We run a group of public hospitals and clinics, and floor care, room disinfection and visitor reception are short of night and weekend staff. We are tendering for sets of four battery service robots: a small and a large floor scrubber, a mist disinfector and a reception robot.

1. Volume is 200 sets a year. The price aim is 60,000 euros a set.
2. The maker is a sheet-metal and machine assembly shop. Tools for the whole set may cost 250,000 euros, and it has no press for large plastic parts.
3. The scrubbers wash, dry and pick up loose litter in one pass, at 1,400 and 2,400 m² an hour (path width times speed).
4. They carry at least 20 and 33 litres of clean water and hold 1 and 2 litres of litter.
5. They scrub for 45 minutes on a charge.
6. The disinfector gives 1.5 litres of mist an hour for two hours without a refill or charge.
7. The reception robot works a seven-hour day on a charge. It turns its face 40° to either side to follow a visitor.
8. Driving straight, the scrubbers pass clear openings of 800 and 1,100 mm. The other two pass gaps of 550 mm.
9. No robot is taller than 1,350 mm, so that staff can see over it.
10. A set weighs no more than 500 kg empty, for our delivery van.
11. All climb our 1 in 20 ramps with full tanks.
12. A push or pull of 50 N, square to the reception robot's screen, must not tip it over.
13. Cleaners carry no tools. They must empty litter and waste water, and change the main scrubbing brushes, without any.
14. Our corridors have open stairheads. No robot may drive over one, at speeds up to 1 m/s.
15. Each robot has a stop button and a key switch in the 22 mm panel size that our stores hold (IEC 60947-5-1).
16. The robots charge without staff. Charging stations are a separate lot and will be built to suit the robots.

## Design

**Four jobs, two running gears**

One base for all four jobs would save drawings, but the 550 mm gap rules it out: the small scrubber's body alone is about 620 mm wide. Four unrelated robots would spread 200 sets a year over too many parts.

I make two families. The scrubbers, A and D, share wheel cartridges, lifts and water parts. The disinfector B and the reception robot C share light sprung drives. All four carry the same control panel and circuit board, so 800 of each are made a year.

**What the ramp asks of the wheels**

Full, D weighs 230 + 38 = 268 kg. A 1 in 20 ramp takes 131 N and rolling at 2 % takes 53 N, 184 N in all. A, at 159 kg, needs 109 N, and in reverse its single roller can add 5 N m / 0.05 m = 100 N.

Hub motors of 5 N m on 165 mm wheels would be simple, but a pair gives only 121 N. A and D therefore get geared brushless motors with spring brakes. Rated at 16 N m on 200 mm wheels, A's pair gives 320 N. At 40 N m on 250 mm wheels, D's gives 640 N.

Each wheel overhangs its hanger on a Ø20 C45 axle in two 6204 bearings. If D's drive wheels carry two thirds of its weight, each takes 876 N at 60 mm from the outer bearing's middle. That is 53 N m, or 67 MPa in the Ø20 section. The room left for shocks at sills isn't shown: fatigue at the axle's shoulder and keyways, with the drive torque added, has to be worked out before release.

B and C keep the hub motors. On rigid mounts, the castors could lift the drive wheels at a ramp's edge. Each motor therefore hangs on a milled arm, pressed down by a coil spring. The wheel moves about 7.7 mm each way, and the ramp's edge asks for about 4.

**Scrubbing and sweeping in one pass**

Disc brushes wash well but push litter aside. Rollers throw it into a drawer. A has one of 460 mm and D has two of 700 mm, each turned at 600 rpm by a 5 N m motor through a toothed belt. A's motor lies half sunk in the hood, so that it passes under the girder when raised.

A deck fixed in height would lose the floor in dips and as the bristles wear. A 750 N self-locking actuator raises each deck 38 mm. Its last 12 mm of stroke leave the deck standing on its bristles, free in 22 mm slots. D's deck, at under 30 kg, needs less than 300 N. A's guide rods stand 60 mm ahead of the actuator, nearly over the roller, so that its drag doesn't jam them.

The squeegee trails on a swivel with ±25° of swing. A fixed blade so far behind the wheels would swing off the wet path in a turn.

**Water above, batteries below**

On the decks, lifts, pump and controls leave no room for two tanks beside the batteries. The tanks stand on a shelf above instead, which still leaves A only 1,048 mm high over its stop button.

The vacuum motor can draw 12 kPa. On D's tank top that is 0.58 × 0.29 × 12,000 = 2,020 N, so the 6 mm HDPE walls are ribbed. Each scrubber's clean and recovery tanks come from one rotational mould and differ in colour and ports.

Lead batteries would be cheaper. The five lithium iron phosphate packs hold 5.6 kWh in 61 kg; lead at 35 Wh/kg needs 160 kg and takes the set past 500 kg.

**Mist without spills**

B's atomiser hangs in a float, so its discs stay 37 mm deep until it grounds, with about 2.5 litres left. A blower lifts the mist up a PVC mast to four nozzles. An overflow leads spilt liquid under the base, and a gutter sheds leaks behind the electrics. The tank lid is 316 stainless steel, for the disinfectant.

**Keeping a tall robot upright**

C carries its screen 806 mm up, so its castors go into the corners of an 8 mm steel base plate, which also keeps weight low. With the weight over the middle and the front castors trailing inwards, the lever is 131 mm. The sprung wheels let C lean about 3° before they lift, which would cost some 18 mm of it with 38 kg and the centre of mass 0.3 m up. A level pull at the screen's top edge would then tip C with 373 × 0.113 / 0.89 = 47 N.

A 10 kg steel bar is therefore screwed under the base plate, between the castors. It brings the centre of mass down to 0.25 m, so that the lean costs only 15 mm: 471 × 0.116 / 0.89 = 61 N to tip it.

The head pans on a hollow shaft in two bearings, with its cables inside. A pressed pin stops it just past 45°, so a visitor can't wind them up. The 1.5 N m tilt servo holds a 3 kg head while its centre of mass lies within 50 mm of the axis.

**Covers within the tool budget**

Twenty large covers are curved. Injection moulds at even 40,000 euros each would cost 800,000. They are vacuum-formed in ABS, trimmed or drilled, and painted. D's doors, sills, skirts and rear panel are cut flat and bent hot.

Only four small pieces are injection-moulded: C's two head shells and visor, and D's sensor panel. The head shells need moulded screw wells.

Frames are laser-cut S235, mostly 4 to 6 mm, welded and powder-coated. That suits the shop and needs no dies.

**Wiring, assembly and service**

The stop button drops the contactor and the drivers' torque, and the spring brakes close. Harnesses pass through grommets clear of the lifts; A's lid has a cable loop. All leads in B's housing end in one plug behind a rear hatch, so the housing lifts off once its screws, the filler cap and the nozzle head are out.

Frames are welded first, then wheels and castors go in. Tools are pinned to their actuators on the bench and raised into their guides. Controls and batteries follow, then shelf, tanks and most of the covers. Motors, gearboxes, bearings, sensors, batteries and brushes are bought.

**Check against the brief**

The model that follows doesn't have the stair sensors of A, C and D or B's depth camera yet. It can't be released before they are in.

- Price: not costed. Formed covers, shared tank moulds and the common control panel serve it. Tool budget: not costed in full; the covers' process serves it. Both need suppliers' quotes before release.
- Area rate: met. A gives 0.46 m × 1.0 m/s = 1,650 m²/h, D 0.70 × 1.1 = 2,770. How well one pass washes, dries and picks up litter at those speeds is to be tested.
- Clean water: met, about 23 and 37 litres. Recovery tanks shut off at about 18 and 25, so they may need emptying first. At the pump's full 2 l/min, A's water lasts under 12 minutes.
- Litter: met, about 1.2 and 2.2 litres.
- Scrubbing time: to be tested. At an estimated 66 and 100 A, the packs last 54 and 72 minutes new. At 80 % capacity A falls just short, so its pack must be renewed before it drops below 66 A × 0.75 h = 50 Ah.
- Mist: the atomiser is rated at 1.8 l/h, and about 6.5 of the 9 litres can be used before it grounds, enough for over three hours. Two hours on 512 Wh allow 256 W, against about 150 W before driving. To be tested.
- Reception day: seven hours allow 73 W; the main electronics take about 48. To be tested. Face turn: met, 45°.
- Openings: met. Over the squeegee rollers A is 710 mm wide and D 966; both swing wider in turns. B is about 490 mm with its key in, C under 430.
- Height: met with the lids shut; the tallest, C, reaches about 1,210 mm with its head tilted. Open for filling, the scrubbers' lids stand above 1,400 mm; the buyer has yet to be asked whether the limit holds then too.
- Mass: met, estimated at 449 kg.
- Ramp: drive force met. With the recovery tanks full too, D needs 201 of its 640 N and A 122 of 320; B and C, under 50 kg each, need under 35 of 121. At the ramp's foot D's raised squeegee may just touch the floor, since the play in its arm's eyes lets it sag. The stop slots in the arm's cheeks must be shortened or the lift's stroke lengthened. Tyre grip on wet floors is to be tested.
- Tipping: met for a steady pull, with 61 N at the screen's top edge. About 40 N there already lifts a pair of castors, and sideways C is weaker. A sudden pull first rocks C through those 3° and is to be tested.
- No tools: met for litter, waste water and A's roller, which slides out after two star knobs. Met for D's rollers too: each needs a side skirt off, so the skirt's five screws are thumb screws, where socket screws would call for a key.
- Stairheads: missed for A, C and D, to be tested for B. B sees the floor 0.7 m ahead and should stop in 0.5. C's drop sensors see only 0.34 m ahead, so for now its controller must hold it to 0.5 m/s, from which even 0.5 m/s² stops it in 0.25 m. Straight ahead, A and D have no drop sensors and rely mainly on cameras. A, C and D each need a stair sensor like B's, aimed beyond their stopping distance, which must be measured at full speed and load on wet floors. None senses a drop behind it, so each one's controller must let it reverse only over floor it has just seen.
- 22 mm controls: met; all four robots have both, in 22.3 mm holes.
- Charging: contacts and dock sensors are fitted; docking is to be tested. The contacts stand at three different heights, so the stations will differ.
- B has no cameras or sonars, so it can miss a table edge above its lidar. It needs a depth camera that covers the way ahead up to its nozzles. Its place, and a lead that still lets the housing lift off, have to be worked out. Whether it sees through the front nozzle's mist is to be tested.

design.py (build123d, millimetres) builds the pieces and their assembly, and ends with product, the parts list, where each made piece names the folder of its shop programs. Its other words: bodies: what moves as one, the first standing still; joins: how the copies of a body hold; joints: a tree, each at 0 in the pose drawn; stops: copies that meet at the end of a range; couples: gears, screws, belts and cables; springs: their two ends; cables: drawn only; order: each copy with the way it comes from, and how far; show: about six seconds of the product at work; yearly: how many are made in a year; spec: the ratings, loads, sizes and flows of such a product; drives: what moves each axis; tools: tool points with their payload. Part 1 of 8:

FILE: design.py
"""Four service robots of one fleet, standing side by side.

A  upright floor scrubber      B  mist disinfector
C  reception robot             D  wide scrubber-sweeper

Each robot is drawn in its own frame: x across, y rearwards, z up from the floor.
A and D share wheel and roller drives, lifts and water parts, B and C their sprung hub motors, all four the control panel.
"""

import math
from contextlib import contextmanager
from functools import cache
from types import SimpleNamespace

from build123d import *


# ================================================================ sizes
STANDS = {"A": (-1236, -18, 27), "B": (-386, -30, 0), "C": (266, -10, -2), "D": (1250, 128, -38)}  # x, y, heading

# ---------------------------------------------------------------- covers and sheet metal
WALL = 3  # formed and moulded covers
SEAM = 1.5  # gap between two covers
RUN_OFF = 20  # a skin runs this far past a trimmed edge
BOND = 0.05  # bond line
RIM_GAP = 0.1  # under a trimmed rim that is glued down
DENT_R = 9  # rim of a formed recess
SHEET, STRAP_T, STRAP_W, PANE_T = 2, 1.5, 36, 2
BEND_R = 1  # inside bend radius, in thicknesses
EDGE_BREAK, LARGEST_HOLE = 0.3, 150  # on the cut edges that a hand meets; a larger circle counts as an outline
FOOT, FOOT_HOLE = 26, 17  # the foot of a strap or rail, and its hole from the upright
BRACKET_T, BRACKET_W, BRACKET_FOOT, BRACKET_H, BRACKET_HOLE, BRACKET_GAP = 4, 20, 45, 20, 13, 0.25
TALL_THREADS, DOME_THREAD, DOME_PITCH = (BRACKET_HOLE, 70, 102), 64, 44  # of the longer brackets, from their soles
POST_D, POST_TAP, POST_SEAT = 16, 14, 16.3
CLEAR = {3: 3.4, 4: 4.5, 5: 5.5, 6: 6.6, 8: 9}  # ISO 273 medium
COVER_HOLE = 5.5  # M4, with room for a plastic cover to grow
PANEL_HOLE = 22.3  # IEC 60947-5-1 operators
STEM_D = 10  # stems of lamps, aerials and round sensors
CLINCH_HOLE = 5.4  # self-clinching nut M4
INSERT_D, INSERT_L = 5, 4  # heat-set insert M4
SEAT_K6, BUSH_PRESS = 0.01, 0.06  # oversize of a bearing's journal, and of a polymer bush
CABLE_HOLE, WIDE_CABLE_HOLE, UPSTAND = 30, 50, 16
SONAR_D, SONAR_PITCH, BEZEL_H = 14, 24, 4
CAMERA_DEPTH, CAMERA_PITCH, RAIL_W = 25, 45, 100
LIDAR_BASE, LIDAR_HEAD, LIDAR_PITCH = 32, 24, 44
TOUCH_SCREEN, HAND_HOLD = (180, 116), (90, 26, 10)

# ---------------------------------------------------------------- control panel
PANEL_W, PANEL_H, PANEL_T, PANEL_SPACER = 260, 240, 4, 2
PANEL_HOLES, PANEL_FOOT_PITCH = (230, 200, 0, 128), 200
BOARD_W, BOARD_L, BOARD_T, BOARD_R, BOARD_LIFT = 140, 90, 1.6, 3, 8
BOARD_HOLES = [(x, y) for x in (-65, 0, 65) for y in (-40, 40)]
BOARD_AT, COMPUTER_AT, DRIVE_AT, CONTACTOR_AT, TOOL_DRIVE_AT = (-38, 78), (-28, 182), (76, 71), (84, 196), (-58, 128)
FUSE_AT, KEY_FUSE_AT, TOOL_FUSE_AT = (120, 130), (120, 64), (120, 196)
COMPUTER_HOLES, DRIVE_HOLES, CONTACTOR_HOLES, FUSE_HOLES, KEY_FUSE_HOLES = (148, 0), (0, 112), (0, 66), (0, 62), (0, 38)
BRANCH_AT, BRANCH_HOLES, MINUS_AT, MINUS_HOLES = (60, 205), (76, 0), (62, 112), (94, 0)  # on the back of a scrubber's panel
COVER_POST_L, COVER_LIP = 70, 12
FLANGE_T = 3  # mounting flanges of bought units

# ---------------------------------------------------------------- frames of A and D
NOSE_T, DECK_T, GIRDER_T, SHELF_T, TOP_T = 5, 6, 6, 4, 4
NOSE_Z, DECK_Z, SHELF_Z = 160, 223, 494  # upper faces
GIRDER_LOW, GIRDER_TOP, HANGER_HALF, HANGER_DROP = 170, DECK_Z - DECK_T, 66, 56
GUSSET_Y, GUSSET_RUN, GUSSET_DROP, WELD_GAP = 53, 80, 30, 0.1  # from the axle
D_RAIL_X, D_RAIL_FRONT = 180, -430
CASTOR_D, CASTOR_H, CASTOR_TRAIL, CASTOR_HOLES = 125, 155, 38, (80, 60)
PACK = (320, 196, 180)  # 25.6 V 60 Ah
PUMP_HOLES, VALVE_HOLES = (52, 0), (0, 44)
TANK_WALL, TANK_R, TANK_PLAY, TANK_PAD, SQUEEZE = 6, 30, 4, 6, 2  # a moulded tank is true to 1 %
TANK_GAP, TANK_STOP_X = POST_D + 2 * TANK_PLAY, 140
RIB_R, RIB_DEPTH, RIB_BLEND = 22, 16, 12
HATCH_D, BASKET_IN, FULL_EDGE, LOW_LEVEL, EXHAUST_D, HOSE_D = 120, 42, 90, 45, 34, 46  # the recovery tank is full 22 under its inlet
FILL_X, FILL_D, VACUUM_X, PIPE_D, PIPE_PORT, VACUUM_PCD, TANK_STRAP_W = 90, 80, -92, 40, 50, 140, 130
TAIL_D, TAIL_SEAT, TAIL_X, TAIL_EDGE, OUTLET_D, DRAIN_D, OUTLET_Y = 38, 30, 100, 55, 12, 40, 40  # suction and drain hose 38 bore
HOSE_HOLE, CLIP_H = 56, 34
HINGE_X, HINGE_Z, HINGE_W, HINGE_HOLES, HINGE_BACK, LINER_T, LID_OPEN = 100, 9, 60, (40, 18), 32, 4, 85

# wheel drive, along the axle from the girder's outer face
AXLE_D, AXLE_SEAL_D, KEY_W, KEY_L, KEY_DEPTH = 20, 28, 6, 28, 3.5  # DIN 6885 key
BEARING_OD, BEARING_W, BEARING_GAP = 47, 14, 16  # 6204
BEARING_END = 2 * BEARING_W + BEARING_GAP
HOUSING_L, HOUSING_FLANGE, HOUSING_PCD, SEAL_OD, SEAL_W = 56, 8, 82, 40, 7
WHEEL_SEAT, WHEEL_HUB, AXLE_IN, GEARBOX_W, GEARBOX_L = 62, 41, 70, 84, 76
KEYS_AT = (-45, 82)

# lifts and squeegee
STROKE, PRESS = 50, 12  # the last of the stroke leaves a tool standing on the floor by its weight, free to follow dips and wear
LIFT = STROKE - PRESS
CARRIER_Z, CARRIER_T, SWIVEL_PLATE_T, LUG_T, LUG_PIN, ACTUATOR_L, PIN_D = 120, 3, 8, 6, 34, 205, 6
LUG_PITCH, LUG_TAB, DECK_FLOAT = 27, 18, 22
HUNG_Z = CARRIER_Z + LUG_PIN + ACTUATOR_L - PRESS
GUIDE_X, GUIDE_D, GUIDE_ROD_D, GUIDE_ROD_L, GUIDE_HOLES, GUIDE_FLANGE, GUIDE_TOP = 48, 28, 16, 196, (0, 38), 8, 80
GALLOWS_HOLES = (0, 26, 34, 52)
SWING, SWING_POST_R, SWING_POST_D, ARM_T = 25, 110, 20, 15
SWIVEL_D, SWIVEL_BORE, SWIVEL_FLANGE, SWIVEL_HUB_D, SWIVEL_HUB_L = 20, 23, 1.5, 32, 46
BEAM_W, BEAM_H, BLADE_H, BLADE_T, KNOB_X, ROLLER_D, END_GAP = 40, 25, 50, 3, 60, 70, 3
BEAM_Z = BLADE_H - BEAM_H / 2
LINK_W, LINK_END, CHEEK_T, CHEEK_GAP, TRAIL_PINS, TRAIL_PIN_D = 48, 144, 8, 0.3, (28, 132), 8
PIN_PLAY, TRAIL_PIN_PLAY = 0.2, 0.9  # end play of clevis pins; the welded cheeks stray by 0.5
TRAIL, TRAIL_ROLL = (-1, 3), 1  # degrees that the arm falls and rises; the play of its eyes, for a degree of roll
SUPPORT_X, SUPPORT_Y, EAR_PITCH, BLADE_LAY = 80, 60, 19, 3  # the support wheels touch when the blades have lain over

# brushes
SIDE_MOTOR_PCD, SIDE_HUB_AF, SIDE_HUB_Z, SET_SCREW_DROPS, SIDE_SHAFT_D = 32, 17, (54, 152), (8, 20), 10
BRUSH_D, BRUSH_PITCH, BRUSH_SHAFT_D, BRUSH_END, HOOD_LOW, END_PLATE_T = 100, 124, 12, 5, 18, 6
BELT_PITCH, BELT_TEETH, BELT_OUT, BELT_W, BELT_CENTRES = 5, 32, 23, 15, 120  # 400-5MGT-15, from the hood's side
GUARD_POSTS, GUARD_POST_L, COLLAR = (0, 24, 46), 40, (22, 10)  # from a roller's axis, x along the belt
BRUSH_MOTOR_W, BRUSH_MOTOR_L, BRUSH_MOTOR_PCD, TAKE_UP, UNIT_HOLES = 80, 150, 94, 3, (60, 0)
TRAY_T, TRAY_PLAY, TRAY_PULL, RUNNER_LIP, RUNNER_LEAD, MAGNET_H = 1, 1.5, 56, 12, 40, 7
TRAY_DRAIN = 4.5
TRAY_Z = HOOD_LOW + STRAP_T
TROUGH_Z, RAMP_SLOPE, RAMP_GAP, LIP_Z = 97, 65, 3, (4, 36)

# ---------------------------------------------------------------- A, upright scrubber
A = SimpleNamespace(
    tag="A", girder_x=173, wheel_y=175, wheel_d=200, wheel_w=50, girder_y=(-290, 300), castor_y=-243,
    brush=(244, -255), brush_d=210, deck_y=0, squeegee_y=142, squeegee_r=375, squeegee_half=61, end_roller="Dark end roller",
    traction=(16, 48, 570),  # N m rated and peak as its driver limits them, degrees a second
    packs=[(0, -203)], panel_y=246, pump=(-215, 10), valve=(215, 30), posts=[(226, -165), (226, 225)],
    tank=(380, 200, 360), tank_y=0, top_z=1009, top_posts=[(-168, 0), (168, 0), (50, 232)], lid_rear=168,
    drain_x=134, drain_exit=(178, 320), drain_clip=(165, 800), stay=(170, -24), ribs=(-10,), feed=(195, -120),
    brush_l=460, roller_brush="Roller brush", rollers={"roller": (-1, -78)}, belt_lean=63, knobs=[(38, -70), (38, -116)],  # each roller's driven side and y
    hood_y=(-137, 70), apron_z=50, tray=(70, 38), tray_y=21, tray_side=1,
    guide_y=-60,  # the deck's guides stand ahead of its actuator, nearly over the single roller
    deck_ways=[(-90, -80), (190, -180), (-190, -180), (-110, 30)], shelf_ways=[(-180, 260), (180, 260), (-60, -275), (100, -255)],
)
# A skin is a plan and a profile. The plan is the front's y and the arcs from there round one side:
# radius at the foot, radius at the top, angle. The profile is inset, height and corner radius.
A_BODY = ((-346, ((2150, 560, 11), (81, 284, 52), (192, 150, 26), (2300, 1650, 9))), ((-1, 180), (17, 640, 1500), (34, 790, 500), (65, 988, 35), (136, 1040)))
A_BASE_PLAN = (308, -357, 0, 357, (1800, 85, 4000, 85, 1800))  # half width, front, widest line, rear, radii from front to rear
A_LID_PLAN = (186, -238, -30, A.lid_rear, (700, 115, 1500, 80, 1500))
A_TOP_PLAN = (200, -247, 0, 247, (800, 112, 2000, 112, 800))
A_BASE_Z, A_BUMPER_TOP, A_SKIRT_TOP, A_TOP, A_LID_TOP = 60, 193, 222, 1010, 1030
A_BIB, A_BIB_SLOPE, A_HOOD_Z = (-327, 638), 51, 860  # the hood's edge: its lowest point, its rise and its level part
A_SCOOP, A_SCOOP_FLOOR = (-323, 690, 16), ((48, 0, 20), (88, 168, 14))
A_WINDOWS = ((60, 26, 922), (60, 9, 860))  # width, height, level
A_SONAR, A_SIDE_SONAR_Y, A_STRIP = (124, 491), -205, (590, 22, 167)
A_MOUNTS, A_SWITCHES, MOUNT_H = [(135, -322), (258, -192)], (80, -332), 30
A_BRACKET_Y, A_HOOD_SCREWS, A_HOOD_SCREW_Y, A_STOP, A_SCREEN_Y = 130, (835, 925), 22, (0, 208), 10
A_SERVICE = (-136, 62, 112)  # the arch in the far flank for roller and tray: front, rear and top
A_LIDAR, A_CONTACT_Y, A_DOCK_Z, A_GRIP_Y = (0, -305), 334, 585, -140

# ---------------------------------------------------------------- D, wide scrubber-sweeper
D = SimpleNamespace(
    tag="D", girder_x=300, wheel_y=335, wheel_d=250, wheel_w=70, girder_y=(170, 580), castor_y=-285,
    brush=(345, -212), brush_d=260, deck_y=40, squeegee_y=290, squeegee_r=545, squeegee_half=57, end_roller="End roller",
    traction=(40, 80, 504),  # N m rated and peak, degrees a second
    packs=[(-161, -275), (161, -275)], panel_y=520, pump=(-335, -20), valve=(335, 60), posts=[(200, -410), (320, -110), (60, -25), (200, 288), (300, 500)],
    tank=(580, 290, 260), tank_y=-25, top_z=887, top_posts=[(-215, -25), (215, -25), (-200, 380), (200, 380)], lid_rear=165,
    drain_x=160, drain_exit=(185, 320), drain_clip=(190, 705), stay=(218, -100), ribs=(-220, -10, 220), feed=(120, -126),
    brush_l=700, roller_brush="Wide roller brush", rollers={"rear roller": (-1, BRUSH_PITCH / 2), "front roller": (1, -BRUSH_PITCH / 2)}, belt_lean=0, knobs=[(49, -40), (49, 40)],
    hood_y=(-146, 182), apron_z=75, tray=(52, 64), tray_y=142, tray_side=-1, guide_y=0,
    deck_ways=[(45, -400)], shelf_ways=[(-180, 540), (170, 480), (100, 430), (-60, -392), (100, -375)],
)
D_PLAN = (432, -490, 340, 655, (900, 190, 4000, 165, 2500))  # rear
D_DOME_PROFILE = ((-1, 513), (8, 665, 500), (42, 808, 140), (122, 890, 80), (160, 890))
D_EDGE_PROFILE = ((8, 72), (-17, 72, 10), (-17, 91, 6), (-11, 95), (-17, 99, 6), (-17, 120, 12), (8, 120))
D_LID_PLAN, D_LID_PROFILE = (272, -338, -70, D.lid_rear, (600, 205, 1200, 200, 1500)), ((0, 873), (1, 902, 6), (150, 940, 250), (192, 940))
D_CONSOLE_PLAN, D_CONSOLE_PROFILE = (190, 228, 365, 495, (1500, 80, 1500, 80, 1500)), ((-5, 870), (12, 940, 25), (45, 960, 30), (58, 960))
D_LOW, D_FRONT_LOW, D_SILL_Z, D_DOOR_Z, D_SPLIT, D_TOP = 70, 162, 220, 310, 532, 890
D_FRONT_SEAM, D_DOOR_SEAM = -255, (70, 105, 255)  # the second at the sill's foot, the door's foot and the door's top
D_DOME_SEAM, D_DOME_FOOT_Y = ((78, 510), (110, 700, 200), (270, 850)), 86
D_FLANK, D_FLANK_LEAN, D_FLANK_DEPTH = (-160, 665), 6, 6  # the flattened field in each side of the dome
D_DESK, D_DESK_TILT = (566, 841), 45  # the flat behind the console that takes the touch screen
D_TURRET_Y, D_TURRET_W, D_TURRET_Z, D_TURRET_TAPER, D_TURRET_PCD = 365, 150, (960, 1036), 14, 100
D_STRIP, D_RECESS, D_RECESS_DEPTH, D_SONAR, D_SIDE_SONAR_Y, D_DOCK_Z = (690, 26, 482), (190, 62, 400), 26, (145, 421), -290, 316
D_CONTACT, D_CONTACT_Z, D_DROP_Z = (86, 20), (226, 260), 340
D_WINDOWS = ((76, 14, 521), (62, 18, 725), (62, 20, 784))
D_PANEL = ((100, 692), (58, 758))  # the pear-shaped panel: radius and level of its two ends
D_BEZEL, D_PANEL_GRIP, D_GAP_DEPTH, D_GRIP_Y = (108, 46, 4), (84, 14, 640), 84, -190
D_BUMPER_Z, D_BUMPER_POSTS, D_COMB, D_LIDAR_Y = 97, [(170, -428), (325, -305)], (292, -356), -440
D_STOP, D_BEACON, D_AERIAL, D_SIDE_AERIAL, D_SIDE_CAMERA = (218, 310), (226, 425), (-115, 400), (866, 450), (765, 470)
D_DOME_SCREWS, D_KEY = [(222, -150), (222, 230), (150, 440)], (-170, 420)
D_HATCH = ((195, -275, 40), (195, 150, 100))  # half of it; the shut lid overlaps it all round

# ---------------------------------------------------------------- sprung hub motors of B and C
BASE_T, BASE_Z = 4, 74
TRACK, HUB_D, HUB_W, HUB_AXLE_D = 300, 165, 45, 16
ARM_X, ARM_W, WEB_X = 38.2, 20, 50  # inward from the wheel's middle
PIVOT, SPRING_Y, BUFFER_Y, ARM_Z, HORN_Z, SEAT_Z = (-98, 100), 48, 80, (98, 112), 151, 175
SPRING_D, SPRING_WIRE, SPRING_COILS, SPRING_FREE, SPRING_SEAT = 19, 1.8, 11, 88, 1.5  # 53 N: B's tyres carry 230 N, the castors the rest
SOFT_SPRING_FREE = 82
SPRING_L = SEAT_Z - ARM_Z[1] - 2 * SPRING_SEAT
BOUNCE, BUFFER_H, SHOULDER_D, SHOULDER_L, BUSH_D, BUSH_FLANGE, PIVOT_D, ARM_BUSH_D = 4.5, 10, 10, 22, 12, 1.8, 12, 14
TOWER_FOOT = 31
TOWER_HOLES = [(9 - TOWER_FOOT, y) for y in (-80, -30, 30, 80)]
SMALL_CASTOR_D, SMALL_CASTOR_H, SMALL_CASTOR_TRAIL, CASTOR_STEM = 50, 66, 15, 22
SMALL_PACK = (130, 200, 115)  # 25.6 V 20 Ah

# ---------------------------------------------------------------- B, mist disinfector
B_R, B_BAND_T, B_BAND_Z, B_SLOT, B_SKIRT_R = 228, 1.5, 42, (229, 258), 236
B_RIM_TOP, B_SHOULDER, B_BOX, B_BOX_Y, B_BOX_TAPER, B_TOP = 304, (140, 378), (324, 310, 34), 8, 2, 668
B_UPRIGHTS, B_UPRIGHT_SCREWS, B_UPRIGHT_PITCH, B_FOOT_SCREWS, B_RIM_SCREWS = (90, 210, 330), (120, 195), 24, (-39, -16, 16, 39), (20, 65, 115, 160)
B_CONTACT, B_CONTACT_Z, B_DOCK_Z, B_KEY = (108, 10), (110, 134, 158), 189, (188, 281)
B_DISPLAY, B_GAUGE, B_TOP_PANEL, B_STOP_Z = (118, 78, 435), (15, 112, 564), (254, 236), 630
MAST_D, MAST_WALL, HEAD_D, HEAD_Z, NOZZLE_D, NOZZLE_Z, NOZZLE_RISE, NOZZLE_REACH, NOZZLES = 65, 2.5, 94, (1069, 1124), 28, 1094, 15, (34, 160), 4
NOZZLE_SEAT = NOZZLE_D + 0.25  # room for solvent cement
MAST_SLIP, B_LID_T, B_GASKET, B_FILLER_TOP = 0.4, 4, (10, 6.7), B_TOP + 5  # the gasket free and squeezed
B_CASTORS, B_LIDAR_Y, B_SHELF_Z, B_POSTS, B_TIES = (186, 252), -160, 343, (284, 150, 0, B_BOX_Y), (264, 90, 0, B_BOX_Y)
B_NOSE_CASTOR = (0, -165)
B_COCK, B_SERVICE_Z, B_SOCKET, SOCKET_HOLES = (75, 150), 465, (0, 95), (58, 0)
OVERFLOW_Z, OVERFLOW_D, OVERFLOW_WAY_X, OVERFLOW_OUT_X, BAFFLE_DROP = 218, 22, -166, -200, 20  # the overflow over the shelf
STAIR_AIM, STAIR_RISE, B_BAR = 40, 42, (80, -8)  # the stair sensor and the lit bar, from the gauge window's middle
B_FLOOR_SENSOR, FLOOR_SENSOR_HOLES, FLOOR_AIM, B_FLOOR_WAY, B_DRAIN_Y = (150, -104), (26, 0), 25, (196, -66), 66
B_TANK, B_HATCH, SOCKET_PCD, B_BLOWER, B_FILLER, B_PROBE = (240, 240, 272), (170, 150), 88, (-68, -55), (62, 58), (66, -52)

# ---------------------------------------------------------------- C, reception robot
C_BASE_PLAN, C_BASE_PROFILE = (196, -203, 0, 220, (2500, 72, 2500, 72, 2500)), ((-1, 19), (5, 186, 10), (30, 186))  # rear
C_WAIST_PLAN, C_WAIST_PROFILE = (194, -200, 0, 215, (2500, 62, 2500, 62, 2500)), ((-1.5, 191), (1.8, 255, 150), (9, 328, 5), (24, 328))
C_LOW, C_SLOT, C_WAIST_TOP, C_TOP, C_HALF, C_EDGE_R, C_DRAFT = 38, (186, 211), 328, 945, 181, 48, 1.5
C_SIDE_VIEW = ((-184, 308), (-180, 680, 400), (-110, C_TOP), (112, C_TOP), (196, 308))
C_SCREEN, C_SCREEN_Z, C_SCREEN_T, VESA = (272, 168), 806, 14, 75  # VESA 75
C_WINDOWS, C_SONAR, C_DROP, C_PANE = ((62, 14, 289), (62, 14, 521)), (156, 238), (150, 160), ((81, 77, 4), (81, 84), (68, 150, 8))
HEAD_PLAN, HEAD_PROFILE = (165, -117, 0, 117, (700, 88, 260, 88, 700)), ((-1, -20), (3, 55, 45), (38, 106, 45), (74, 113, 40), (82, 113))  # depth
HEAD_MID, NECK_D, NECK_TOP, VISOR_T = 1088, 78, 985, 1.5
VISOR = ((0, -46, 900), (131, -38, 26), (131, 61, 26), (55, 61, 12), (29, 35, 10))  # half of it, from the head's middle
C_CASTORS, C_BASE_T = [(120, -146), (120, 163)], BASE_Z - SMALL_CASTOR_H  # in the corners, as far out as they can swivel
C_BALLAST, C_BALLAST_HOLES = (120, 355, 30), (80, 290)  # 10 kg, clear of the castors and of the posts' welds
C_POSTS, C_LIDAR_Y, SPINE_X, SPINE_W, C_PANEL_Z, SPEAKER_Z, C_STOP_Z = (152, 256), -160, 115, 30, 390, 760, 800
NECK_Z, NECK_BEARING, NECK_SPAN, NECK_PCD, NECK_SHAFT, SERVO_DROP, SERVO_HOLES = 883, (25, 37, 7), 29, 57, (843, 981), 39, (20, 32, 0, -10)
TILT_Z, YOKE_X, YOKE_T, CRADLE_X, CRADLE_Y, FACE_Z, FACE_HOLES, HEAD_BOSS_X, HEAD_WELL_X = 1050, 25, 4, 43, (-70, 35), 1092, 130, 106, 24
PAN, TILT, SERVO_BORE, C_DECK_WAY, FACE_WINDOW = 45, 15, 6.1, (110, 200, 20), (164, 60)
PAN_PIN, PAN_PIN_Y, PAN_PIN_Z = (6, 35), -3.5, NECK_SHAFT[0] + 14  # meets a wall of the servo's bracket just past each end of the pan

# ================================================================ modelling aids
UP, DOWN, LEFT, RIGHT, FORE, AFT = (0, 0, 1), (0, 0, -1), (-1, 0, 0), (1, 0, 0), (0, -1, 0), (0, 1, 0)
ON = (Align.CENTER, Align.CENTER, Align.MIN)
CENTRE = ((0, 0),)
SIDES = (-1, 1)
FAR = 1500  # longer than any piece


def grid(dx, dy, x=0, y=0):
    """The corners of a rectangle dx by dy about x, y; two points if one side is 0."""
    return sorted({(x + i * dx / 2, y + j * dy / 2) for i in SIDES for j in SIDES})


def polar(radius, angle):
    return radius * math.cos(math.radians(angle)), radius * math.sin(math.radians(angle))


def circle(diameter, count, start=0, x=0, y=0):
    """The points of a bolt circle."""
    return [(x + u, y + v) for u, v in (polar(diameter / 2, start + 360 * k / count) for k in range(count))]


def holes(d, points=CENTRE, plane=Plane.XY, depth=FAR):
    """Holes in the part being built, square to the plane and depth to each side of it."""
    with Locations(*[plane.location * Pos(*p) for p in points]):
        Cylinder(d / 2, 2 * depth, mode=Mode.SUBTRACT)


def rod(d, z0, z1, points=CENTRE, plane=Plane.XY, mode=Mode.ADD):
    """Cylinders from z0 to z1 over the plane, in the part being built."""
    with Locations(*[plane.location * Pos(*p, z0) for p in points]):
        Cylinder(d / 2, z1 - z0, align=ON, mode=mode)


def pad(width, length, radius=0, points=CENTRE, plane=Plane.XY):
    """A sketch of rectangles with round corners."""
    with BuildSketch(plane) as sketch:
        with Locations(*points):
            if 2 * radius >= min(width, length):
                SlotOverall(max(width, length), min(width, length), rotation=90 * (length > width))
            elif radius:
                RectangleRounded(width, length, radius)
            else:
                Rectangle(width, length)
    return sketch.sketch


def slab(width, length, z0, z1, radius=0, points=CENTRE, plane=Plane.XY, mode=Mode.ADD):
    """Blocks with round corners from z0 to z1 over the plane, in the part being built."""
    extrude(pad(width, length, radius, points, plane.offset(z0)), amount=z1 - z0, mode=mode)


def outline(points, plane=Plane.XY):
    """A sketch of a polygon; a third number rounds that corner."""
    area = sum(a[0] * b[1] - a[1] * b[0] for a, b in zip(points, [*points[1:], points[0]]))
    with BuildSketch(plane) as sketch:
        Polygon(*[p[:2] for p in points][:: 1 if area > 0 else -1], align=None)
        for x, y, radius in (p for p in points if len(p) == 3):
            fillet(sketch.vertices().sort_by_distance((x, y, 0))[0], radius)
    return sketch.sketch


def mirrored(points):
    """A whole outline from its half at +x."""
    return [*points, *[(-p[0], *p[1:]) for p in points[::-1] if p[0]]]


def section(points):
    """The half section (radius, z) of a round piece."""
    return outline(points, Plane.XZ)


def beside(points, gap, bend=None):
    """The polyline that runs gap to the left of another. Round corners stay concentric; bend(turn) gives other radii."""
    path = [Vector(*p[:2]) for p in points]
    ways = [(b - a).normalized() for a, b in zip(path, path[1:])]
    moved = []
    for given, p, before, after in zip(points, path, [ways[0], *ways], [*ways, ways[-1]]):
        q = p + Vector(UP).cross(before + after) * (gap / (1 + before.dot(after)))
        turn = before.cross(after).Z
        radius = [bend(turn)] if bend and abs(turn) > 1e-6 else [r - math.copysign(1, turn) * gap for r in given[2:]]
        moved.append((q.X, q.Y, *radius))
    return moved


def bent(points, t, plane, radius=None):
    """The section of a bent sheet: one face runs through the points, the metal lies to the left of them."""
    radius = radius or BEND_R * t
    return outline(beside(points, 0, lambda turn: radius + t * (turn > 0)) + beside(points, t, lambda turn: radius + t * (turn < 0))[::-1], plane)


def hat(span, height, t, plane):
    """The section of a strap with two feet, over a body span wide and height high."""
    return bent(mirrored([(-span / 2 - FOOT, 0), (-span / 2, 0), (-span / 2, height)]), t, plane)


def arc_band(r0, r1, middle, half_angle, z=0):
    """A sketch of a part of a ring."""
    with BuildSketch(Plane.XY.offset(z)) as sketch:
        with BuildLine():
            inner, outer = (CenterArc((0, 0), r, middle - half_angle, 2 * half_angle) for r in (r0, r1))
            Line(inner @ 0, outer @ 0)
            Line(inner @ 1, outer @ 1)
        make_face()
    return sketch.sketch


def facing(point, normal):
    """A plane that looks along the normal, its y axis as upright as can be."""
    return Plane(point, Vector(UP).cross(Vector(normal)), normal)


def radial(radius, angle, z):
    """A plane on an upright cylinder."""
    return facing((*polar(radius, angle), z), (*polar(1, angle), 0))


def ahead(y, z, tilt=0):
    """A plane on the middle line that looks forward, and up by tilt."""
    level, rise = polar(1, tilt)
    return facing((0, y, z), (0, -level, rise))


def both(points):
    """Points and their mirror images across the middle."""
    return [(side * x, y) for x, y in points for side in SIDES]


@cache
def oval(half, front, mid, rear, radii):
    """A closed plan of tangent arcs: front, corner, side, corner, rear."""
    centres = [Vector(0, front + radii[0]), None, Vector(half - radii[2], mid), None, Vector(0, rear - radii[4])]
    for k in (1, 3):
        a, b, span = radii[k - 1] - radii[k], radii[k + 1] - radii[k], centres[k + 1] - centres[k - 1]
        along = (a * a - b * b + span.length**2) / (2 * span.length)
        centres[k] = centres[k - 1] + span.normalized() * along + Vector(UP).cross(span.normalized()) * math.sqrt(a * a - along * along)
    normals = [(centres[k + 1] - centres[k]) * (-1) ** k for k in range(4)]
    angles = [0, *(math.degrees(math.atan2(n.X, -n.Y)) for n in normals), 180]
    return front, tuple((r, r, b - a) for r, a, b in zip(radii, angles, angles[1:]))


def plan(sizes, inset=0, z=0):
    """A sketch of a closed plan."""
    front, arcs = oval(*sizes)
    with BuildSketch(Plane.XY.offset(z)) as sketch:
        with BuildLine():
            point, way = Vector(0, front + inset), Vector(RIGHT)
            for radius, _, angle in arcs:
                arc = JernArc(point, way, radius - inset, angle)
                point, way = arc @ 1, arc % 1
            mirror(about=Plane.YZ)
        make_face()
    return sketch.sketch


def zone(x=(-FAR, FAR), y=(-FAR, FAR), z=(-FAR, FAR)):
    """A box between limits."""
    return Solid.make_box(x[1] - x[0], y[1] - y[0], z[1] - z[0], Plane((x[0], y[0], z[0])))


@cache
def skin(shape, inset=0):
    """The solid inside a skin: its profile, inset square to itself, is revolved along each arc of its plan in turn."""
    (front, arcs), profile = shape
    points = beside(profile, -inset)
    back = [(FAR, points[-1][1] + 1), (FAR, points[0][1] - 1)]
    edges = [e for e in outline(points + back).edges() if e.bounding_box().max.X < FAR / 2 and e.bounding_box().size.Y > 0.001]
    plane, faces = Plane((0, front, 0), AFT, RIGHT), []
    for low, high, angle in arcs:
        foot, top = plane.from_local_coords((low, profile[0][1])), plane.from_local_coords((high, profile[-1][1]))
        faces += [Face.revolve(plane * edge, angle, Axis(foot, top - foot)) for edge in edges]
        turn = Axis((0, 0, 0), top - foot)
        plane = Plane(foot + (plane.origin - foot).rotate(turn, angle), plane.x_dir.rotate(turn, angle), plane.z_dir.rotate(turn, angle))
    shell = Shell(faces + [face.mirror(Plane.YZ) for face in faces])
    if abs(plane.origin.X) > 1:  # a front half, closed by planes
        block = zone(y=(-FAR, RUN_OFF), z=(profile[0][1] + 1.25 * RUN_OFF, profile[-1][1] - RUN_OFF))
        return min((block.split(shell, keep) for keep in (Keep.TOP, Keep.BOTTOM)), key=lambda solid: solid.volume)
    levels = shell.edges().group_by(Axis.Z)
    return Solid(Shell([*shell.faces(), Face(Wire(levels[0])), Face(Wire(levels[-1]))])).fix().clean()


def cover(body, wall=WALL, **limits):
    """A formed cover before its openings are cut: the wall of body(inset), between limits."""
    with BuildPart() as part:
        add(body(0))
        add(zone(**limits), mode=Mode.INTERSECT)
        add(body(wall), mode=Mode.SUBTRACT)
    return part.part


def rout(cuts):
    """Cuts each sketch out of the part being built, from its plane outwards."""
    for plane, sketch in cuts:
        extrude(plane * sketch, amount=FAR, dir=plane.z_dir, mode=Mode.SUBTRACT)


def pierce(d, planes, points=CENTRE):
    """Holes through one wall of the part being built, on each of the planes."""
    with Locations(*[plane.location * Pos(*p) for plane in planes for p in points]):
        Cylinder(d / 2, 4 * WALL + d / 2, mode=Mode.SUBTRACT)


def touch(body, start, way, upright=False):
    """The plane that touches a body where a ray from start leaves it."""
    point, normal = max(body.find_intersection_points(Axis(start, way)), key=lambda hit: hit[0].dot(Vector(way)))
    return facing(point, (normal.X, normal.Y, 0 if upright else normal.Z))


def flanks(body, ys, z, upright=True, sides=SIDES):
    """Planes on the sides of a body."""
    return [touch(body, (0, y, z), (side, 0, 0), upright) for y in ys for side in sides]


def level(z, x=0, y=0):
    return Plane((x, y, z))


def below(z, x=0, y=0):
    """A plane that looks down; its y runs forward."""
    return Plane((x, y, z), RIGHT, DOWN)


def behind(plane, depth):
    """The plane that lies depth behind another and looks the other way; its x is turned round."""
    return Plane(plane.origin - plane.z_dir * depth, -plane.x_dir, -plane.z_dir)


def on_end(plane):
    """The same plane, turned a quarter."""
    return Plane(plane.origin, plane.y_dir, plane.z_dir)


FRONT_VIEW, REAR_VIEW, RIGHT_VIEW, LEFT_VIEW = (facing((0, 0, 0), way) for way in (FORE, AFT, RIGHT, LEFT))
SONAR_HOLES = grid(SONAR_PITCH, 0)


def side_cuts(sketch, sides=SIDES):
    """A sketch of the side view (y, z), to be cut from each side."""
    return [(RIGHT_VIEW, sketch) if side > 0 else (LEFT_VIEW, sketch.mirror(Plane.YZ)) for side in sides]


def deburred(t, holes_too=False):
    """Breaks the cut edges on both faces of a piece of sheet t thick. Its as_cut gives it as it leaves the laser and the brake."""

    def finish(as_cut):
        def make():
            with BuildPart() as part:
                add(as_cut())
                broad = [face for face in part.faces() if 2 * face.area > t * sum(edge.length for edge in face.edges())]
                rims = [edge for face in broad for edge in face.edges()]
                mouths = [edge for edge in rims if edge.is_closed and edge.length < math.pi * LARGEST_HOLE]
                chamfer([edge for edge in rims if rims.count(edge) == 1 and (holes_too or edge not in mouths)], min(EDGE_BREAK, t / 5))
            return part.part

        make.as_cut = as_cut
        return make

    return finish


# ================================================================ the list of pieces
PIECES = {}
STEEL, STAINLESS, ALUMINIUM, ALU_SHEET, ACETAL = "mild steel S235", "stainless steel 304", "aluminium 6061-T6", "aluminium 5052-H32", "acetal (POM)"
WHITE, GREY, PALE, CHARCOAL, BLACK = "#eef1f6 paint", "#8e9fba paint", "#d9e0e2 paint", "#303234 paint", "black paint"
SMOKED = "#101216 plastic"


def listed(name, entry):
    def register(make):
        PIECES[name] = entry
        return cache(make)

    return register


def made(name, material, finish, **more):
    return listed(name, {"folder": name.lower().replace(" ", "_"), "material": material, "finish": finish, **more})


def bought(name, sold_as, material, finish, grams, **more):
    return listed(name, {"bought": sold_as, "material": material, "finish": finish, "grams": grams, **more})


def tapped(d, points, depth, plane=Plane.XY, male=False):
    """The threads of a bought unit, from a face inwards."""
    pitch = {3: 0.5, 4: 0.7, 5: 0.8, 6: 1, 8: 1.25, 10: 1.5, 16: 1.5, 22: 1.5}[d]
    return [{"male": male, "d": d, "pitch": pitch, "from": list(plane.from_local_coords((*p, 0))), "to": list(plane.from_local_coords((*p, -depth)))} for p in points]


# ================================================================ standard parts
def hexagon(across, z=0):
    with BuildSketch(level(z)) as sketch:
        RegularPolygon(across / 2, 6, major_radius=False)
    return sketch.sketch


@cache
def make_cap_screw(d, length):
    """ISO 4762."""
    with BuildPart() as part:
        rod({3: 5.5, 4: 7, 5: 8.5, 6: 10, 8: 13}[d], 0, d)
        rod(d, -length, 0)
        extrude(hexagon({3: 2.5, 4: 3, 5: 4, 6: 5, 8: 6}[d], d), amount=-0.55 * d, mode=Mode.SUBTRACT)
    return part.part


@cache
def make_button_screw(d, length):
    """ISO 7380."""
    rim = {3: 5.7, 4: 7.6, 5: 9.5, 6: 10.5, 8: 14}[d] / 2
    with BuildPart() as part:
        revolve(section([(0, -length), (d / 2, -length), (d / 2, 0), (rim, 0), (rim, 0.1 * d), (0.8 * rim, 0.35 * d), (0.42 * rim, 0.55 * d), (0, 0.55 * d)]))
        extrude(hexagon({3: 2, 4: 2.5, 5: 3, 6: 4, 8: 5}[d], 0.55 * d), amount=-0.35 * d, mode=Mode.SUBTRACT)
    return part.part


@cache
def make_set_screw(d, length):
    """ISO 4026."""
    with BuildPart() as part:
        rod(d, -length, 0)
        chamfer(part.edges().sort_by(Axis.Z)[0], 0.12 * d)
        extrude(hexagon(d / 2), amount=-d / 2, mode=Mode.SUBTRACT)
    return part.part


@bought("Flanged screw", "flanged button head screw M4 x 8, ISO 7380-2, A2, black", STAINLESS, "blackened steel", 1.3, threads=tapped(4, CENTRE, 8, male=True))
def make_flanged_screw():
    with BuildPart() as part:
        add(make_button_screw(4, 8))
        rod(9.4, 0, 0.8)
    return part.part


@bought("Thumb screw", "knurled thumb screw M4 x 8, A2", STAINLESS, "stainless steel", 12, threads=tapped(4, CENTRE, 8, male=True))
def make_thumb_screw():
    """Holds a cover that cleaners take off by hand."""
    with BuildPart() as part:
        rod(10, 0, 3)
        rod(16, 3, 9)
        rod(4, -8, 0)
    return part.part


def ring(outside, bore, height):
    with BuildPart() as part:
        rod(outside, 0, height)
        holes(bore)
    return part.part


@listed("Nut M5", {"bought": "ISO4032 M5"})
def make_nut_m5():
    with BuildPart() as part:
        extrude(hexagon(8), amount=4.7)
        holes(5)
    return part.part


@listed("Thin nut M8", {"bought": "ISO4035 M8"})
def make_thin_nut_m8():
    with BuildPart() as part:
        extrude(hexagon(13), amount=4)
        holes(8)
    return part.part


@listed("Nut M8", {"bought": "ISO4032 M8x1.25 A2", "material": STAINLESS, "finish": "stainless steel"})
def make_nut_m8():
    with BuildPart() as part:
        extrude(hexagon(13), amount=6.8)
        holes(8)
    return part.part


@listed("Axle nut", {"bought": "ISO4035 M16x1.5"})
def make_axle_nut():
    with BuildPart() as part:
        extrude(hexagon(24), amount=8)
        holes(HUB_AXLE_D)
    return part.part


def lock_nut(d, across, height, overall):
    """ISO 7040."""
    with BuildPart() as part:
        extrude(hexagon(across), amount=height)
        revolve(section([(0, height), (0.47 * across, height), (0.4 * across, overall), (0, overall)]))
        holes(d)
    return part.part


@listed("Lock nut M6", {"bought": "ISO7040 M6"})
def make_lock_nut_m6():
    return lock_nut(6, 10, 5.2, 7)


@listed("Lock nut M10", {"bought": "ISO7040 M10"})
def make_lock_nut_m10():
    return lock_nut(10, 16, 8.4, 11.4)


@listed("Clinch nut", {"bought": "CLINCH M4"})
def make_clinch_nut():
    with BuildPart() as part:
        rod(7.9, 0, 2)
        rod(CLINCH_HOLE, -0.9, 0)
        holes(4)
    return part.part


@listed("Threaded insert", {"bought": "INSERT M4x4"})
def make_threaded_insert():
    with BuildPart() as part:
        rod(INSERT_D, -INSERT_L, 0)
        holes(4)
    return part.part


def grommet(hole, t, bore, tight=0.1, lip=3):
    """Its lip lies on the wall at z = 0, and its bead catches behind the wall."""
    r = hole / 2
    with BuildPart() as part:
        revolve(section([(bore / 2, -t - 2.5), (r - 0.5, -t - 2.5), (r + 0.7, -t - 0.3), (r + tight, -t), (r + tight, 0), (r + lip, 0), (r + lip, 1.5), (bore / 2, 1.5)]))
    return part.part


@bought("Grommet", "sealing grommet for hole 12, sheet 4, cable 5", "rubber EPDM", "black rubber", 1)
def make_grommet():
    return grommet(OUTLET_D, B_LID_T, 5, 0.4)


@bought("Deck grommet", "open grommet for hole 30, plate 5 to 6", "rubber EPDM", "black rubber", 4)
def make_deck_grommet():
    return grommet(CABLE_HOLE, DECK_T, CABLE_HOLE - 5)


@bought("Wide grommet", "open grommet for hole 50, plate 4", "rubber EPDM", "black rubber", 6)
def make_wide_grommet():
    return grommet(WIDE_CABLE_HOLE, SHELF_T, WIDE_CABLE_HOLE - 5)


@bought("Shelf grommet", "collar grommet for hole 50, plate 4, collar 16 high", "rubber EPDM", "black rubber", 12)
def make_shelf_grommet():
    """Its collar keeps spilt water out of the cable way."""
    with BuildPart() as part:
        add(make_wide_grommet())
        rod(WIDE_CABLE_HOLE - 1, 0, UPSTAND)
        holes(WIDE_CABLE_HOLE - 5)
    return part.part


@bought("Grip cup", "finger cup 98 x 40 x 24 with self-adhesive lip", "rubber EPDM", "#d9e0e2 rubber", 24)
def make_grip_cup():
    """Shuts a lid's hand hold from below, and leaves the fingers room to hook under its edge."""
    width, length, radius = HAND_HOLD
    with BuildPart() as part:
        slab(width + 18, length + 24, -3, 0, radius + 10)
        slab(width + 8, length + 14, -24, 0, radius + 5)
        slab(width + 4, length + 10, -22, 0, radius + 3, mode=Mode.SUBTRACT)
    return part.part


@bought("Hose grommet", "sealing grommet for hole 56, wall 3, hose 46", "rubber EPDM", "black rubber", 10)
def make_hose_grommet():
    return grommet(HOSE_HOLE, WALL, HOSE_D, 0.4)


@bought("Pipe seal", "pipe-to-tank seal for pipe 40, hole 50, wall 5 to 6", "rubber EPDM", "black rubber", 12)
def make_pipe_seal():
    """The pipe squeezes its wall from 6 to 5, at whatever height it stands."""
    return grommet(PIPE_PORT, TANK_WALL, PIPE_D - 1.2, 0.4, 5)


@bought("C edge trim", "edge protector for plate 4, cut to length", "rubber EPDM", "black rubber", 20)
def make_c_edge_trim():
    width, length, radius = C_DECK_WAY
    with BuildPart() as part:
        for grown, low, high in ((4, 0, 1.5), (0.1, -TOP_T - 0.3, 0), (0.7, -TOP_T - 2, -TOP_T - 0.3)):
            slab(width + 2 * grown, length + 2 * grown, low, high, radius + grown)
        slab(width - 5, length - 5, -FAR, FAR, radius - 2.5, mode=Mode.SUBTRACT)
    return part.part


@listed("Wheel bearing inner ring", {"bought": "BEARING 6204"})
def make_wheel_bearing_inner_ring():
    return ring(28.6, AXLE_D, BEARING_W)


@listed("Wheel bearing outer ring", {"bought": "BEARING 6204"})
def make_wheel_bearing_outer_ring():
    return ring(BEARING_OD, 29, BEARING_W)


@listed("Neck bearing inner ring", {"bought": "BEARING 6805"})
def make_neck_bearing_inner_ring():
    return ring(28.8, NECK_BEARING[0], NECK_BEARING[2])


@listed("Neck bearing outer ring", {"bought": "BEARING 6805"})
def make_neck_bearing_outer_ring():
    return ring(NECK_BEARING[1], 29.2, NECK_BEARING[2])


@bought("Shaft seal", "radial shaft seal 28 x 40 x 7, DIN 3760", "rubber NBR", "black rubber", 9)
def make_shaft_seal():
    with BuildPart() as part:
        revolve(section([(AXLE_SEAL_D / 2, 1), (15.5, 1), (16.5, 5), (18, 5), (18, 0), (SEAL_OD / 2, 0), (SEAL_OD / 2, SEAL_W), (15, SEAL_W)]))
    return part.part


def circlip(groove):
    with BuildPart() as part:
        extrude(arc_band(groove / 2, groove / 2 + 2.4, 180, 165), amount=1.2)
    return part.part


@bought("Axle circlip", "external circlip 20 x 1.2, DIN 471", "spring steel", "blackened steel", 1.3, flexible=True)
def make_axle_circlip():
    return circlip(AXLE_D - 1)


@bought("Neck circlip", "external circlip 25 x 1.2, DIN 471", "spring steel", "blackened steel", 1.9, flexible=True)
def make_neck_circlip():
    return circlip(NECK_BEARING[0] - 1.1)


@bought("Parallel key", "parallel key 6 x 6 x 28, DIN 6885 A", "steel C45", "steel", 7.5)
def make_parallel_key():
    with BuildPart() as part:
        slab(KEY_W, KEY_L, 0, KEY_W, KEY_W / 2)
    return part.part


@listed("Pan stop pin", {"bought": "ISO2338 6x35", "material": STAINLESS, "finish": "stainless steel"})
def make_pan_stop_pin():
    d, length = PAN_PIN
    with BuildPart() as part:
        rod(d, 0, length)
        chamfer(part.edges().filter_by(GeomType.CIRCLE), 0.1 * d)
    return part.part


@bought("Large washer", "large washer 8.4 x 24 x 2, ISO 7093, A2", STAINLESS, "stainless steel", 6)
def make_large_washer():
    return ring(24, 8.4, 2)


@bought("Castor washer", "heavy washer 10.5 x 28 x 4, DIN 6340", "steel", "zinc steel", 16)
def make_castor_washer():
    return ring(28, 10.5, BASE_Z - BASE_T - SMALL_CASTOR_H)


@bought("Panel spacer", "spacer washer 4.3 x 12 x 2", "aluminium", "aluminium", 0.5)
def make_panel_spacer():
    return ring(12, 4.3, PANEL_SPACER)


def clevis_pin(d, grip, groove, play=PIN_PLAY):
    """About the middle of its grip; the clip's groove lies beyond that by the end play."""
    r, head, neck, end = d / 2, grip / 2, -grip / 2 - play, -grip / 2 - 5
    tip = [(r, neck), (groove / 2, neck), (groove / 2, neck - 0.75), (r, neck - 0.75), (r, end + 0.5), (r - 0.5, end), (0, end)]
    with BuildPart() as part:
        revolve(section([(0, head + 2), (r + 2, head + 2), (r + 2, head), (r, head), *tip]))
    return part.part


EYE_GRIP, LUG_GRIP, CHEEK_GRIP = 20, LUG_PITCH + LUG_T, LINK_W + 2 * (CHEEK_GAP + CHEEK_T)


@bought("Clevis pin", "clevis pin 6 x 25 with groove, A2", STAINLESS, "stainless steel", 7)
def make_clevis_pin():
    return clevis_pin(PIN_D, EYE_GRIP, 5)


@bought("Lug pin", "clevis pin 6 x 38 with groove, A2", STAINLESS, "stainless steel", 10)
def make_lug_pin():
    return clevis_pin(PIN_D, LUG_GRIP, 5)


@bought("Trail pin", "clevis pin 8 h11 x 70 with groove at 65.5, A2", STAINLESS, "stainless steel", 29)
def make_trail_pin():
    return clevis_pin(TRAIL_PIN_D - 0.05, CHEEK_GRIP, 6, TRAIL_PIN_PLAY)


def e_clip(outside, groove, mouth):
    with BuildPart() as part:
        add(ring(outside, groove, 0.7))
        slab(outside, mouth, 0, 1, 0, [(outside / 2, 0)], mode=Mode.SUBTRACT)
    return part.part


@listed("E-clip", {"bought": "DIN6799 5"})
def make_e_clip():
    return e_clip(11, 5, 4.1)


@listed("Large E-clip", {"bought": "DIN6799 6"})
def make_large_e_clip():
    return e_clip(12, 6, 5.3)


def shoulder_screw(d, thread, reach):
    with BuildPart() as part:
        rod(d + 6, 0, d - 3)
        rod(d - 0.04, -SHOULDER_L, 0)
        rod(thread, -SHOULDER_L - reach, -SHOULDER_L)
        extrude(hexagon(d / 2, d - 3), amount=-4, mode=Mode.SUBTRACT)
    return part.part


@bought("Shoulder screw", "shoulder screw 10 x 22, M8", "alloy steel 42CrMo4", "zinc steel", 28, threads=tapped(8, CENTRE, 10, level(-SHOULDER_L), True))
def make_shoulder_screw():
    return shoulder_screw(SHOULDER_D, 8, 10)


@bought("Pivot screw", "shoulder screw 12 x 22, M10", "alloy steel 42CrMo4", "zinc steel", 45, threads=tapped(10, CENTRE, 16, level(-SHOULDER_L), True))
def make_pivot_screw():
    return shoulder_screw(PIVOT_D, 10, 16)


def bush(shaft, seat, length, flange, t):
    with BuildPart() as part:
        rod(flange, 0, t)
        rod(seat + BUSH_PRESS, -length, 0)
        holes(shaft + 0.06)
    return part.part


@bought("Tilt bush", "flanged polymer plain bush 10 x 12 x 20", ACETAL, "beige plastic", 1.5)
def make_tilt_bush():
    return bush(SHOULDER_D, BUSH_D, ARM_W, 18, BUSH_FLANGE)


@bought("Arm bush", "flanged polymer plain bush 12 x 14 x 20", ACETAL, "beige plastic", 1.7)
def make_arm_bush():
    return bush(PIVOT_D, ARM_BUSH_D, ARM_W, 20, BUSH_FLANGE)


@bought("Swivel bush", "flanged polymer plain bush 20 x 23 x 15", ACETAL, "beige plastic", 3)
def make_swivel_bush():
    return bush(SWIVEL_D, SWIVEL_BORE, 15, 30, SWIVEL_FLANGE)


@bought("Star knob", "star knob 40 with stud M8 x 30", "PA6", "#f07020 plastic", 35, threads=tapped(8, CENTRE, 30, male=True))
def make_star_knob():
    with BuildPart() as part:
        rod(40, 12, 24)
        holes(12, circle(46, 6))
        rod(18, 0, 12)
        rod(8, -30, 0)
    return part.part

@bought("Board standoff", "hexagon standoff M3 x 8, male and female", "brass C360", "nickel", 1.5, threads=tapped(3, CENTRE, 6, level(BOARD_LIFT)) + tapped(3, CENTRE, 3, male=True))
def make_board_standoff():
    with BuildPart() as part:
        extrude(hexagon(5.5), amount=BOARD_LIFT)
        rod(3, -3, 0)
        holes(3, plane=level(BOARD_LIFT), depth=6)
    return part.part


@bought("Guard standoff", "hexagon standoff M5 x 40, male and female, A2", STAINLESS, "stainless steel", 16, threads=tapped(5, CENTRE, 10, level(GUARD_POST_L)) + tapped(5, CENTRE, 5.5, male=True))
def make_guard_standoff():
    with BuildPart() as part:
        extrude(hexagon(8), amount=GUARD_POST_L)
        rod(5, -5.5, 0)
        holes(5, plane=level(GUARD_POST_L), depth=10)
    return part.part


@bought("Cover standoff", "hexagon standoff M4 x 70, female at both ends, A2", STAINLESS, "stainless steel", 22, threads=tapped(4, CENTRE, 10, level(COVER_POST_L)) + tapped(4, CENTRE, 10, below(0)))
def make_cover_standoff():
    with BuildPart() as part:
        extrude(hexagon(7), amount=COVER_POST_L)
        for z in (0, COVER_POST_L):
            holes(4, plane=level(z), depth=10)
    return part.part


@bought("Shaft collar", "set collar 12 x 22 x 10, tapped M4, A2", STAINLESS, "stainless steel", 20, threads=tapped(4, CENTRE, 5, radial(COLLAR[0] / 2, 0, COLLAR[1] / 2)))
def make_shaft_collar():
    with BuildPart() as part:
        add(ring(COLLAR[0], BRUSH_SHAFT_D + 0.03, COLLAR[1]))
        holes(4, plane=radial(COLLAR[0] / 2, 0, COLLAR[1] / 2), depth=6)
    return part.part


@bought("Pot magnet", "ferrite pot magnet 25 x 7 with stud M6 x 12, holds 40 N", "steel", "zinc steel", 20, threads=tapped(6, CENTRE, 12, male=True))
def make_pot_magnet():
    with BuildPart() as part:
        rod(25, 0, MAGNET_H)
        rod(6, -12, 0)
    return part.part


@bought("Post sleeve", "EPDM sponge tube 16 x 5, cut to 30", "foam", "black rubber", 2)
def make_post_sleeve():
    """Takes up a tank's play between its posts."""
    return ring(TANK_GAP + 2, POST_D - 0.4, 30)


@bought("Rubber buffer", "rubber buffer 15 x 10 with stud M4", "rubber NR", "black rubber", 5, threads=tapped(4, CENTRE, 4, male=True))
def make_rubber_buffer():
    with BuildPart() as part:
        revolve(section([(0, -4), (2, -4), (2, 0), (7.5, 0), (7.5, 5), (4, BUFFER_H), (0, BUFFER_H)]))
    return part.part


@bought("Bumper mount", "rubber mount 20 x 30, stud M6 x 13 and tapped M6", "rubber NR", "black rubber", 20, threads=tapped(6, CENTRE, 8, level(MOUNT_H)) + tapped(6, CENTRE, 13, male=True))
def make_bumper_mount():
    with BuildPart() as part:
        rod(20, 0, MOUNT_H)
        rod(6, -13, 0)
        holes(6, plane=level(MOUNT_H), depth=8)
    return part.part


# ================================================================ castors: the swivel head seats at z = 0, the wheel trails to +y
CASTOR, SMALL_CASTOR = "plate castor, 125 mm polyurethane wheel, 155 high, 200 kg", "stem castor M10 x 22, 50 mm rubber wheel, 66 high, trail 15, 40 kg"
CASTOR_AXLE = Plane((0, CASTOR_TRAIL, CASTOR_D / 2 - CASTOR_H), AFT, RIGHT)
SMALL_CASTOR_AXLE = Plane((0, SMALL_CASTOR_TRAIL, SMALL_CASTOR_D / 2 - SMALL_CASTOR_H), AFT, RIGHT)


def castor_fork(axle, top, race, hub, t, bolt):
    _, y, z = axle.origin
    with BuildPart() as part:
        extrude(outline([(-race / 2, top), (race / 2, top), (y + 1.3 * bolt, z - 1.3 * bolt, bolt), (y - 1.1 * bolt, z - 1.3 * bolt, bolt)], Plane.YZ), amount=hub / 2 + t, both=True)
        slab(hub, FAR, -FAR, top - t, mode=Mode.SUBTRACT)
        rod(race - 1, top - t, top)
        holes(12.2, plane=level(top), depth=t)
        rod(bolt, -hub / 2 - t - 3, hub / 2 + t + 3, plane=axle)
    return part.part


def castor_wheel(axle, d, width, hub, bolt):
    half = [(hub / 2 - 0.2, bolt / 2 + 0.1), (hub / 2 - 0.2, bolt + 1), (width / 4, bolt + 2), (width / 4, 0.34 * d), (width / 2, 0.37 * d), (width / 2, d / 2, width / 6)]
    with BuildPart() as part:
        revolve(outline(mirrored(half), Plane(axle.origin)), Axis(axle.origin, RIGHT))
    return part.part


@bought("Castor plate", CASTOR, "zinc steel", BLACK, 304)
def make_castor_plate():
    with BuildPart() as part:
        slab(100, 85, -3, 0, 8)
        holes(CLEAR[8], grid(*CASTOR_HOLES))
        revolve(section([(0, -3), (24, -3), (30, -13.9), (6, -13.9), (6, -17.2), (9, -17.2), (9, -20), (0, -20)]))
    return part.part


@bought("Castor fork", CASTOR, "zinc steel", BLACK, 360)
def make_castor_fork():
    return castor_fork(CASTOR_AXLE, -14, 64, 44, 3, 10)


@bought("Castor wheel", CASTOR, "rubber", "grey", 358)
def make_castor_wheel():
    return castor_wheel(CASTOR_AXLE, CASTOR_D, 37, 44, 10)


@bought("Small castor head", SMALL_CASTOR, "zinc steel", "zinc steel", 41, threads=tapped(10, CENTRE, CASTOR_STEM, level(CASTOR_STEM), True))
def make_small_castor_head():
    with BuildPart() as part:
        revolve(section([(0, CASTOR_STEM), (4, CASTOR_STEM), (5, CASTOR_STEM - 1), (5, 0), (18, 0), (18, -4.1), (6, -4.1), (6, -6.4), (8.5, -6.4), (8.5, -8.4), (0, -8.4)]))
    return part.part


@bought("Small castor fork", SMALL_CASTOR, "zinc steel", "zinc steel", 57)
def make_small_castor_fork():
    return castor_fork(SMALL_CASTOR_AXLE, -4.2, 36, 22, 2, 6)


@bought("Small castor wheel", SMALL_CASTOR, "rubber", "grey", 32)
def make_small_castor_wheel():
    return castor_wheel(SMALL_CASTOR_AXLE, SMALL_CASTOR_D, 18, 22, 6)


# ================================================================ supply and control
def battery(width, length, height):
    with BuildPart() as part:
        slab(width, length, 0, height, 8)
        slab(4, length - 20, height, height + 3, 0, grid(STRAP_W + 4.6, 0))  # ribs beside the strap
        slab(24, 36, height, height + 12, 3, [(width / 2 - 22, length / 2 - 30)])  # keyed power and CAN socket
        slab(24, 44, height, height + 12, 3, [(width / 2 - 22, length / 2 - 72)])  # fuses of the load and the charge terminal
        slab(16, 28, height + 4, height + 12, 2, [(width / 2 - 22, length / 2 - 30)], mode=Mode.SUBTRACT)
    return part.part


@bought("Large battery", "LiFePO4 battery pack 25.6 V 60 Ah with BMS protection for parallel packs (CAN, balancing current limited to 10 A), thermistor and terminal fuses 150 A and 40 A", "ABS", "#27468c plastic", 17000)
def make_large_battery():
    width, length, height = PACK
    with BuildPart() as part:
        add(battery(*PACK))
        rod(22, height, height + 12, grid(0, 30, width / 2 - 22, length / 2 - 128))  # M8 load terminals in their boots
    return part.part


@bought("Small battery", "LiFePO4 battery pack 25.6 V 20 Ah with BMS protection, thermistor and terminal fuses 40 A and 15 A", "ABS", "#27468c plastic", 5000)
def make_small_battery():
    return battery(*SMALL_PACK)


@bought("Computer", "fanless navigation computer 24 V 25 W, Ethernet, USB, CAN, Wi-Fi and LTE", "aluminium", "dark grey paint", 750)
def make_computer():
    with BuildPart() as part:
        slab(160, 96, 0, FLANGE_T, 4)
        slab(134, 96, FLANGE_T, 44)
        slab(5, 96, 34, 44, 0, [(11 * k, 0) for k in range(-5, 6)], mode=Mode.SUBTRACT)  # fins
        for low in (6, 20):  # twelve sockets, for angled plugs
            slab(15, 16, low, low + 12, 0, [(21 * k - 52.5, 48) for k in range(6)], mode=Mode.SUBTRACT)
        holes(CLEAR[4], grid(*COMPUTER_HOLES))
    return part.part


def motor_drive():
    with BuildPart() as part:
        slab(64, 124, 0, FLANGE_T, 4)
        slab(64, 98, FLANGE_T, 32, 2)
        slab(14, 22, 32, 42, 0, [(x, y) for x in (-20, 20) for y in (-30, 0, 30)])  # keyed plugs
        holes(CLEAR[4], grid(*DRIVE_HOLES))
    return part.part


@bought("Wheel driver", "two-axis brushless servo driver 24 V 2 x 30 A, CAN, brake outputs, safe torque off", "aluminium", "black paint", 420)
def make_wheel_driver():
    return motor_drive()


@bought("Brush driver", "five-channel motor driver 24 V, 3 x 25 A and 2 x 5 A, CAN, current sensing, two switch inputs", "aluminium", "aluminium", 450)
def make_brush_driver():
    return motor_drive()


@bought("Contactor", "sealed two-pole DC contactor 200 A, coil 24 V 4 W, with terminal cover", "PA6", "black plastic", 400)
def make_contactor():
    with BuildPart() as part:
        slab(20, CONTACTOR_HOLES[1] + 10, 0, FLANGE_T, 6)
        rod(54, 0, 46)
        slab(40, 18, 46, 59, 6)  # the cover over both studs
        holes(CLEAR[4], grid(*CONTACTOR_HOLES))
    return part.part


def fuse_holder(width, pitch):
    with BuildPart() as part:
        slab(width, pitch[1] + 10, 0, FLANGE_T, 4)
        slab(width, pitch[1] - 12, FLANGE_T, 22, 3)
        holes(CLEAR[4], grid(*pitch))
    return part.part


@bought("Large main fuse", "MIDI fuse holder with fuse 125 A, 32 V", "PA6", "red plastic", 45)
def make_large_main_fuse():
    return fuse_holder(18, FUSE_HOLES)


@bought("Small main fuse", "MIDI fuse holder with fuse 30 A, 32 V", "PA6", "red plastic", 45)
def make_small_main_fuse():
    return fuse_holder(18, FUSE_HOLES)


@bought("Key fuse", "blade fuse holder with fuse 7.5 A, 32 V", "PA6", "black plastic", 12)
def make_key_fuse():
    return fuse_holder(14, KEY_FUSE_HOLES)


@bought("Tool fuse", "blade fuse holder with fuse 10 A, 32 V", "PA6", "black plastic", 12)
def make_tool_fuse():
    return fuse_holder(14, KEY_FUSE_HOLES)
